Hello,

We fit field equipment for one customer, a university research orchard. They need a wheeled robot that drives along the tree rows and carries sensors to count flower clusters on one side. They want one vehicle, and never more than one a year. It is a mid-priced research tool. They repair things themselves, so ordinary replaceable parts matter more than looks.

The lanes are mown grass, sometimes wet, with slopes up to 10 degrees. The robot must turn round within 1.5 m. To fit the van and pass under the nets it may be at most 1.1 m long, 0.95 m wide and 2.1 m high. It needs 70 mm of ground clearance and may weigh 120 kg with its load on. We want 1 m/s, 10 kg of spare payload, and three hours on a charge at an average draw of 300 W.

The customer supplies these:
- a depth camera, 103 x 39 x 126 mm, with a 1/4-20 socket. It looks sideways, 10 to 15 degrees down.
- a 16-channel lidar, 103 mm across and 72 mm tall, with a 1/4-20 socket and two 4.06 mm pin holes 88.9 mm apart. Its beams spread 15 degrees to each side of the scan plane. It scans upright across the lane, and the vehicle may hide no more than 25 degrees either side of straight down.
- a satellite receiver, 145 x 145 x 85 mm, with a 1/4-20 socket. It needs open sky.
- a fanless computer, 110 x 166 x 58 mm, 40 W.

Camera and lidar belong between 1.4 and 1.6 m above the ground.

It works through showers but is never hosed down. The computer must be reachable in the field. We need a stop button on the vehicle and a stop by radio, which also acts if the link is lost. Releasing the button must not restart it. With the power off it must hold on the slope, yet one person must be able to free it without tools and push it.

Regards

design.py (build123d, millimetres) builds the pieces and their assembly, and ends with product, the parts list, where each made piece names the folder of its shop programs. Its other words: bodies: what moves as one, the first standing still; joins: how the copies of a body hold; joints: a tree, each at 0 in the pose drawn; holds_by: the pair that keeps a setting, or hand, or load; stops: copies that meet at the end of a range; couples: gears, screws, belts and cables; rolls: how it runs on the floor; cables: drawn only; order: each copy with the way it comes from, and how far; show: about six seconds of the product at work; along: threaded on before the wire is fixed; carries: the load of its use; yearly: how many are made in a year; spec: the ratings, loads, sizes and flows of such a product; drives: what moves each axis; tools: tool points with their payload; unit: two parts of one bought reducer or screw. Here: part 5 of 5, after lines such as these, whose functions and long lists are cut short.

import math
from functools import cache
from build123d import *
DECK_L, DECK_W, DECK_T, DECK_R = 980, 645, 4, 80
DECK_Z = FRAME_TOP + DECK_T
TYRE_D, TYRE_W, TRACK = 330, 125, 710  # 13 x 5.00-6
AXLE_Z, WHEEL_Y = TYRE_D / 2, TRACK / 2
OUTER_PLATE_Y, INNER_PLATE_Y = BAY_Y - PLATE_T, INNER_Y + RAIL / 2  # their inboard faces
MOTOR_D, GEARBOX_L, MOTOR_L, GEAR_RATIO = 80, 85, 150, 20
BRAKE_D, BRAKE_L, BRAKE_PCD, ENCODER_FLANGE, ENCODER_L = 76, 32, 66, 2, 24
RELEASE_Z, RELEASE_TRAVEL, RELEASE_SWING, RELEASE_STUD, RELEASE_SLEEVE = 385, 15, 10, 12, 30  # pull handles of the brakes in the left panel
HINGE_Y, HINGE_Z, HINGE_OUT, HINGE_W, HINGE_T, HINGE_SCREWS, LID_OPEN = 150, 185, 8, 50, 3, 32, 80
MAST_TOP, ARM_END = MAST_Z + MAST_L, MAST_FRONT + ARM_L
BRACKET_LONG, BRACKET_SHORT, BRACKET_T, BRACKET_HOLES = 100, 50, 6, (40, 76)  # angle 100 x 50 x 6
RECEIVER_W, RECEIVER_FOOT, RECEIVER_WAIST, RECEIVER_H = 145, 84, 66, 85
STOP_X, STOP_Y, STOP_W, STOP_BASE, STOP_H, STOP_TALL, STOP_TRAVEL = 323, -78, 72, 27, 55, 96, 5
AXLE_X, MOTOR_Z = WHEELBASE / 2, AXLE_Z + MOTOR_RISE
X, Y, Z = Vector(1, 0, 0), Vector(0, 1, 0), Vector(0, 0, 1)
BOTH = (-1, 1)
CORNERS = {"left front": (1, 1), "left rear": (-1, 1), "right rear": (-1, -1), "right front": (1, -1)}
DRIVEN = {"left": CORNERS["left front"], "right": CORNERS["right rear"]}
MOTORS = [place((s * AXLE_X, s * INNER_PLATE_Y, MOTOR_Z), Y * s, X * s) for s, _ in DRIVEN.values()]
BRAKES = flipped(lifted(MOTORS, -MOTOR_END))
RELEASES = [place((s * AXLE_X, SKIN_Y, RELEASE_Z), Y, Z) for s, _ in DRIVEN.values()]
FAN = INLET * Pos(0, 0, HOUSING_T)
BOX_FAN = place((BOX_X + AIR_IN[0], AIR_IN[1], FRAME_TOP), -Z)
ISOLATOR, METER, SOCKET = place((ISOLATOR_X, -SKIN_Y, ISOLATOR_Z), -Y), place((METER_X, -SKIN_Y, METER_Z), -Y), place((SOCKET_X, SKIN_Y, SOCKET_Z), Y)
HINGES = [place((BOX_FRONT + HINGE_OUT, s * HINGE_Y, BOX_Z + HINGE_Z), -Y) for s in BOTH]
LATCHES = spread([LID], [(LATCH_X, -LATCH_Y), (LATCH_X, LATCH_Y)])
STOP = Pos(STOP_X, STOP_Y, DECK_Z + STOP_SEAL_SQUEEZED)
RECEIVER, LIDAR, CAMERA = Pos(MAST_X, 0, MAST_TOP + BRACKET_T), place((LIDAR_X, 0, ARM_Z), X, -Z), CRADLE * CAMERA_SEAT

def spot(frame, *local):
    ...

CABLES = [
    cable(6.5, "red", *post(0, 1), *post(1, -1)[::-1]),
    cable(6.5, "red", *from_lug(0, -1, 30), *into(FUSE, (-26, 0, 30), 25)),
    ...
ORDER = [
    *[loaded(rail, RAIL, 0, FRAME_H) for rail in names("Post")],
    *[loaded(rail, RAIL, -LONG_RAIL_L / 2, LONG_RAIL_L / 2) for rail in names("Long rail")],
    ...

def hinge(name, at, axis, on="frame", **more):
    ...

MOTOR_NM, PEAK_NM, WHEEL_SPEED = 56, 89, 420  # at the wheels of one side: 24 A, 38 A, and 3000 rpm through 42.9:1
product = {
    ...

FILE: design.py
    "joints": [
        *[hinge(f"{name} wheel", (sx * AXLE_X, sy * OUTER_PLATE_Y, AXLE_Z), Y) for name, (sx, sy) in CORNERS.items()],
        *[hinge(f"{side} {part}", at.position, Y) for side, at in zip(DRIVEN, MOTORS) for part in ("output", "rotor")],
        hinge("lidar rotor", LIDAR.position, X),
        hinge("fan", FAN.position, Y),
        hinge("enclosure fan", BOX_FAN.position, Z),
        *[hinge(f"{side} brake lever", spot(at, 0, 0, BRAKE_L / 2), -X, range=[0, RELEASE_SWING]) for side, at in zip(DRIVEN, BRAKES)],
        # pulled out, a handle frees its brake, and a quarter turn locks it there; only the stroke is a joint here
        *[{"name": f"{side} brake handle", "type": "slide", "on": "frame", "moves": f"{side} brake handle", "at": list(at.position), "axis": list(Y), "range": [0, RELEASE_TRAVEL],
           "holds_by": [f"Release handle-{k}", f"Release sleeve-{k}"]} for k, (side, at) in enumerate(zip(DRIVEN, RELEASES), 1)],
        hinge("lid", HINGES[0].position, Y, range=[0, LID_OPEN], after={"latch 1": 90, "latch 2": 90}, holds_by=["Hinge lid leaf-1", "Hinge box leaf-1"]),
        *[hinge(f"latch {k}", at.position, Z * s, "lid", range=[0, 90], holds_by=[f"Latch spindle-{k}", f"Latch body-{k}"]) for k, (at, s) in enumerate(zip(LATCHES, BOTH), 1)],
        hinge("isolator", ISOLATOR.position, -Y, range=[0, 90], holds_by=["Isolator knob-1", "Isolator body-1"]),
        {"name": "stop button", "type": "slide", "on": "frame", "moves": "stop button", "at": list(spot(STOP, 0, 0, STOP_H)), "axis": [0, 0, -1], "range": [0, STOP_TRAVEL], "holds_by": ["Stop head-1", "Stop collar-1"]},  # it latches down and a twist frees it; only the stroke is a joint here
    ],
    "stops": [{"joint": "lid", "at": LID_OPEN, "between": ["Hinge lid leaf-1", "Hinge box leaf-1"]}, {"joint": "stop button", "at": STOP_TRAVEL, "between": ["Stop head-1", "Stop collar-1"]},
              *[{"joint": f"{side} brake handle", "at": end, "between": [f"Release handle-{k}", f"Release sleeve-{k}"]} for k, side in enumerate(DRIVEN, 1) for end in (0, RELEASE_TRAVEL)]],
    "couples": [
        {"follows": "left rear wheel", "drive": "left front wheel", "between": ["Wheel sprocket-2", "Wheel sprocket-1"], "belt": "Wheel chain-1"},
        {"follows": "right front wheel", "drive": "right rear wheel", "between": ["Wheel sprocket-4", "Wheel sprocket-3"], "belt": "Wheel chain-2"},
        {"follows": "left output", "drive": "left front wheel", "between": ["Motor sprocket-1", "Big sprocket-1"], "belt": "Motor chain-1"},
        {"follows": "right output", "drive": "right rear wheel", "between": ["Motor sprocket-2", "Big sprocket-2"], "belt": "Motor chain-2"},
        *[{"follows": f"{side} rotor", "drive": f"{side} output", "ratio": GEAR_RATIO, "between": [f"Motor rotor-{k}", f"Gearbox output-{k}"], "unit": True} for k, side in enumerate(DRIVEN, 1)],
        *[{"follows": f"{side} brake lever", "drive": f"{side} brake handle", "ratio": RELEASE_SWING / RELEASE_TRAVEL, "cable": True} for side in DRIVEN],
    ],
    "drives": [
        *[{"joint": joint, "by": [f"Motor stator-{k}", f"Motor rotor-{k}"], "rated": MOTOR_NM, "peak": PEAK_NM, "speed": WHEEL_SPEED, "brake": True} for k, joint in enumerate(("left front wheel", "right rear wheel"), 1)],
        {"joint": "lidar rotor", "by": ["Lidar base-1", "Lidar rotor-1"], "rated": 0.02, "peak": 0.04, "speed": 7200},
        *[{"joint": joint, "by": [f"Fan frame-{k}", f"Fan rotor-{k}"], "rated": 0.005, "peak": 0.008, "speed": 16800} for k, joint in enumerate(("fan", "enclosure fan"), 1)],
    ],
    "rolls": {"along": [1, 0, 0], "wheels": [[f"{name} wheel", f"Tyre-{k}"] for k, name in enumerate(CORNERS, 1)]},
    "tools": [{"on": "Deck-1", "at": [200, 130, DECK_Z], "payload_kg": 10}],
    "carries": [{"on": ["Deck-1"], "newtons": 100}],
    "cables": CABLES,
    "order": ORDER,
    "show": [
        {"move": {"lidar rotor": 720, "fan": 720, "enclosure fan": 720}, "seconds": 0.8, "steady": True},
        {"move": {"roll": 1400, "lidar rotor": 3600, "fan": 3600, "enclosure fan": 3600}, "seconds": 2.6},
        {"move": {"roll": 0, "lidar rotor": 5400, "fan": 5400, "enclosure fan": 5400}, "seconds": 2.6},
    ],
    "spec": {"size": [DECK_L, TRACK + TYRE_W, MAST_TOP + BRACKET_T + RECEIVER_H], "grams": 90000, "volts": 25.6, "watts": 300, "run_hours": 3},
}
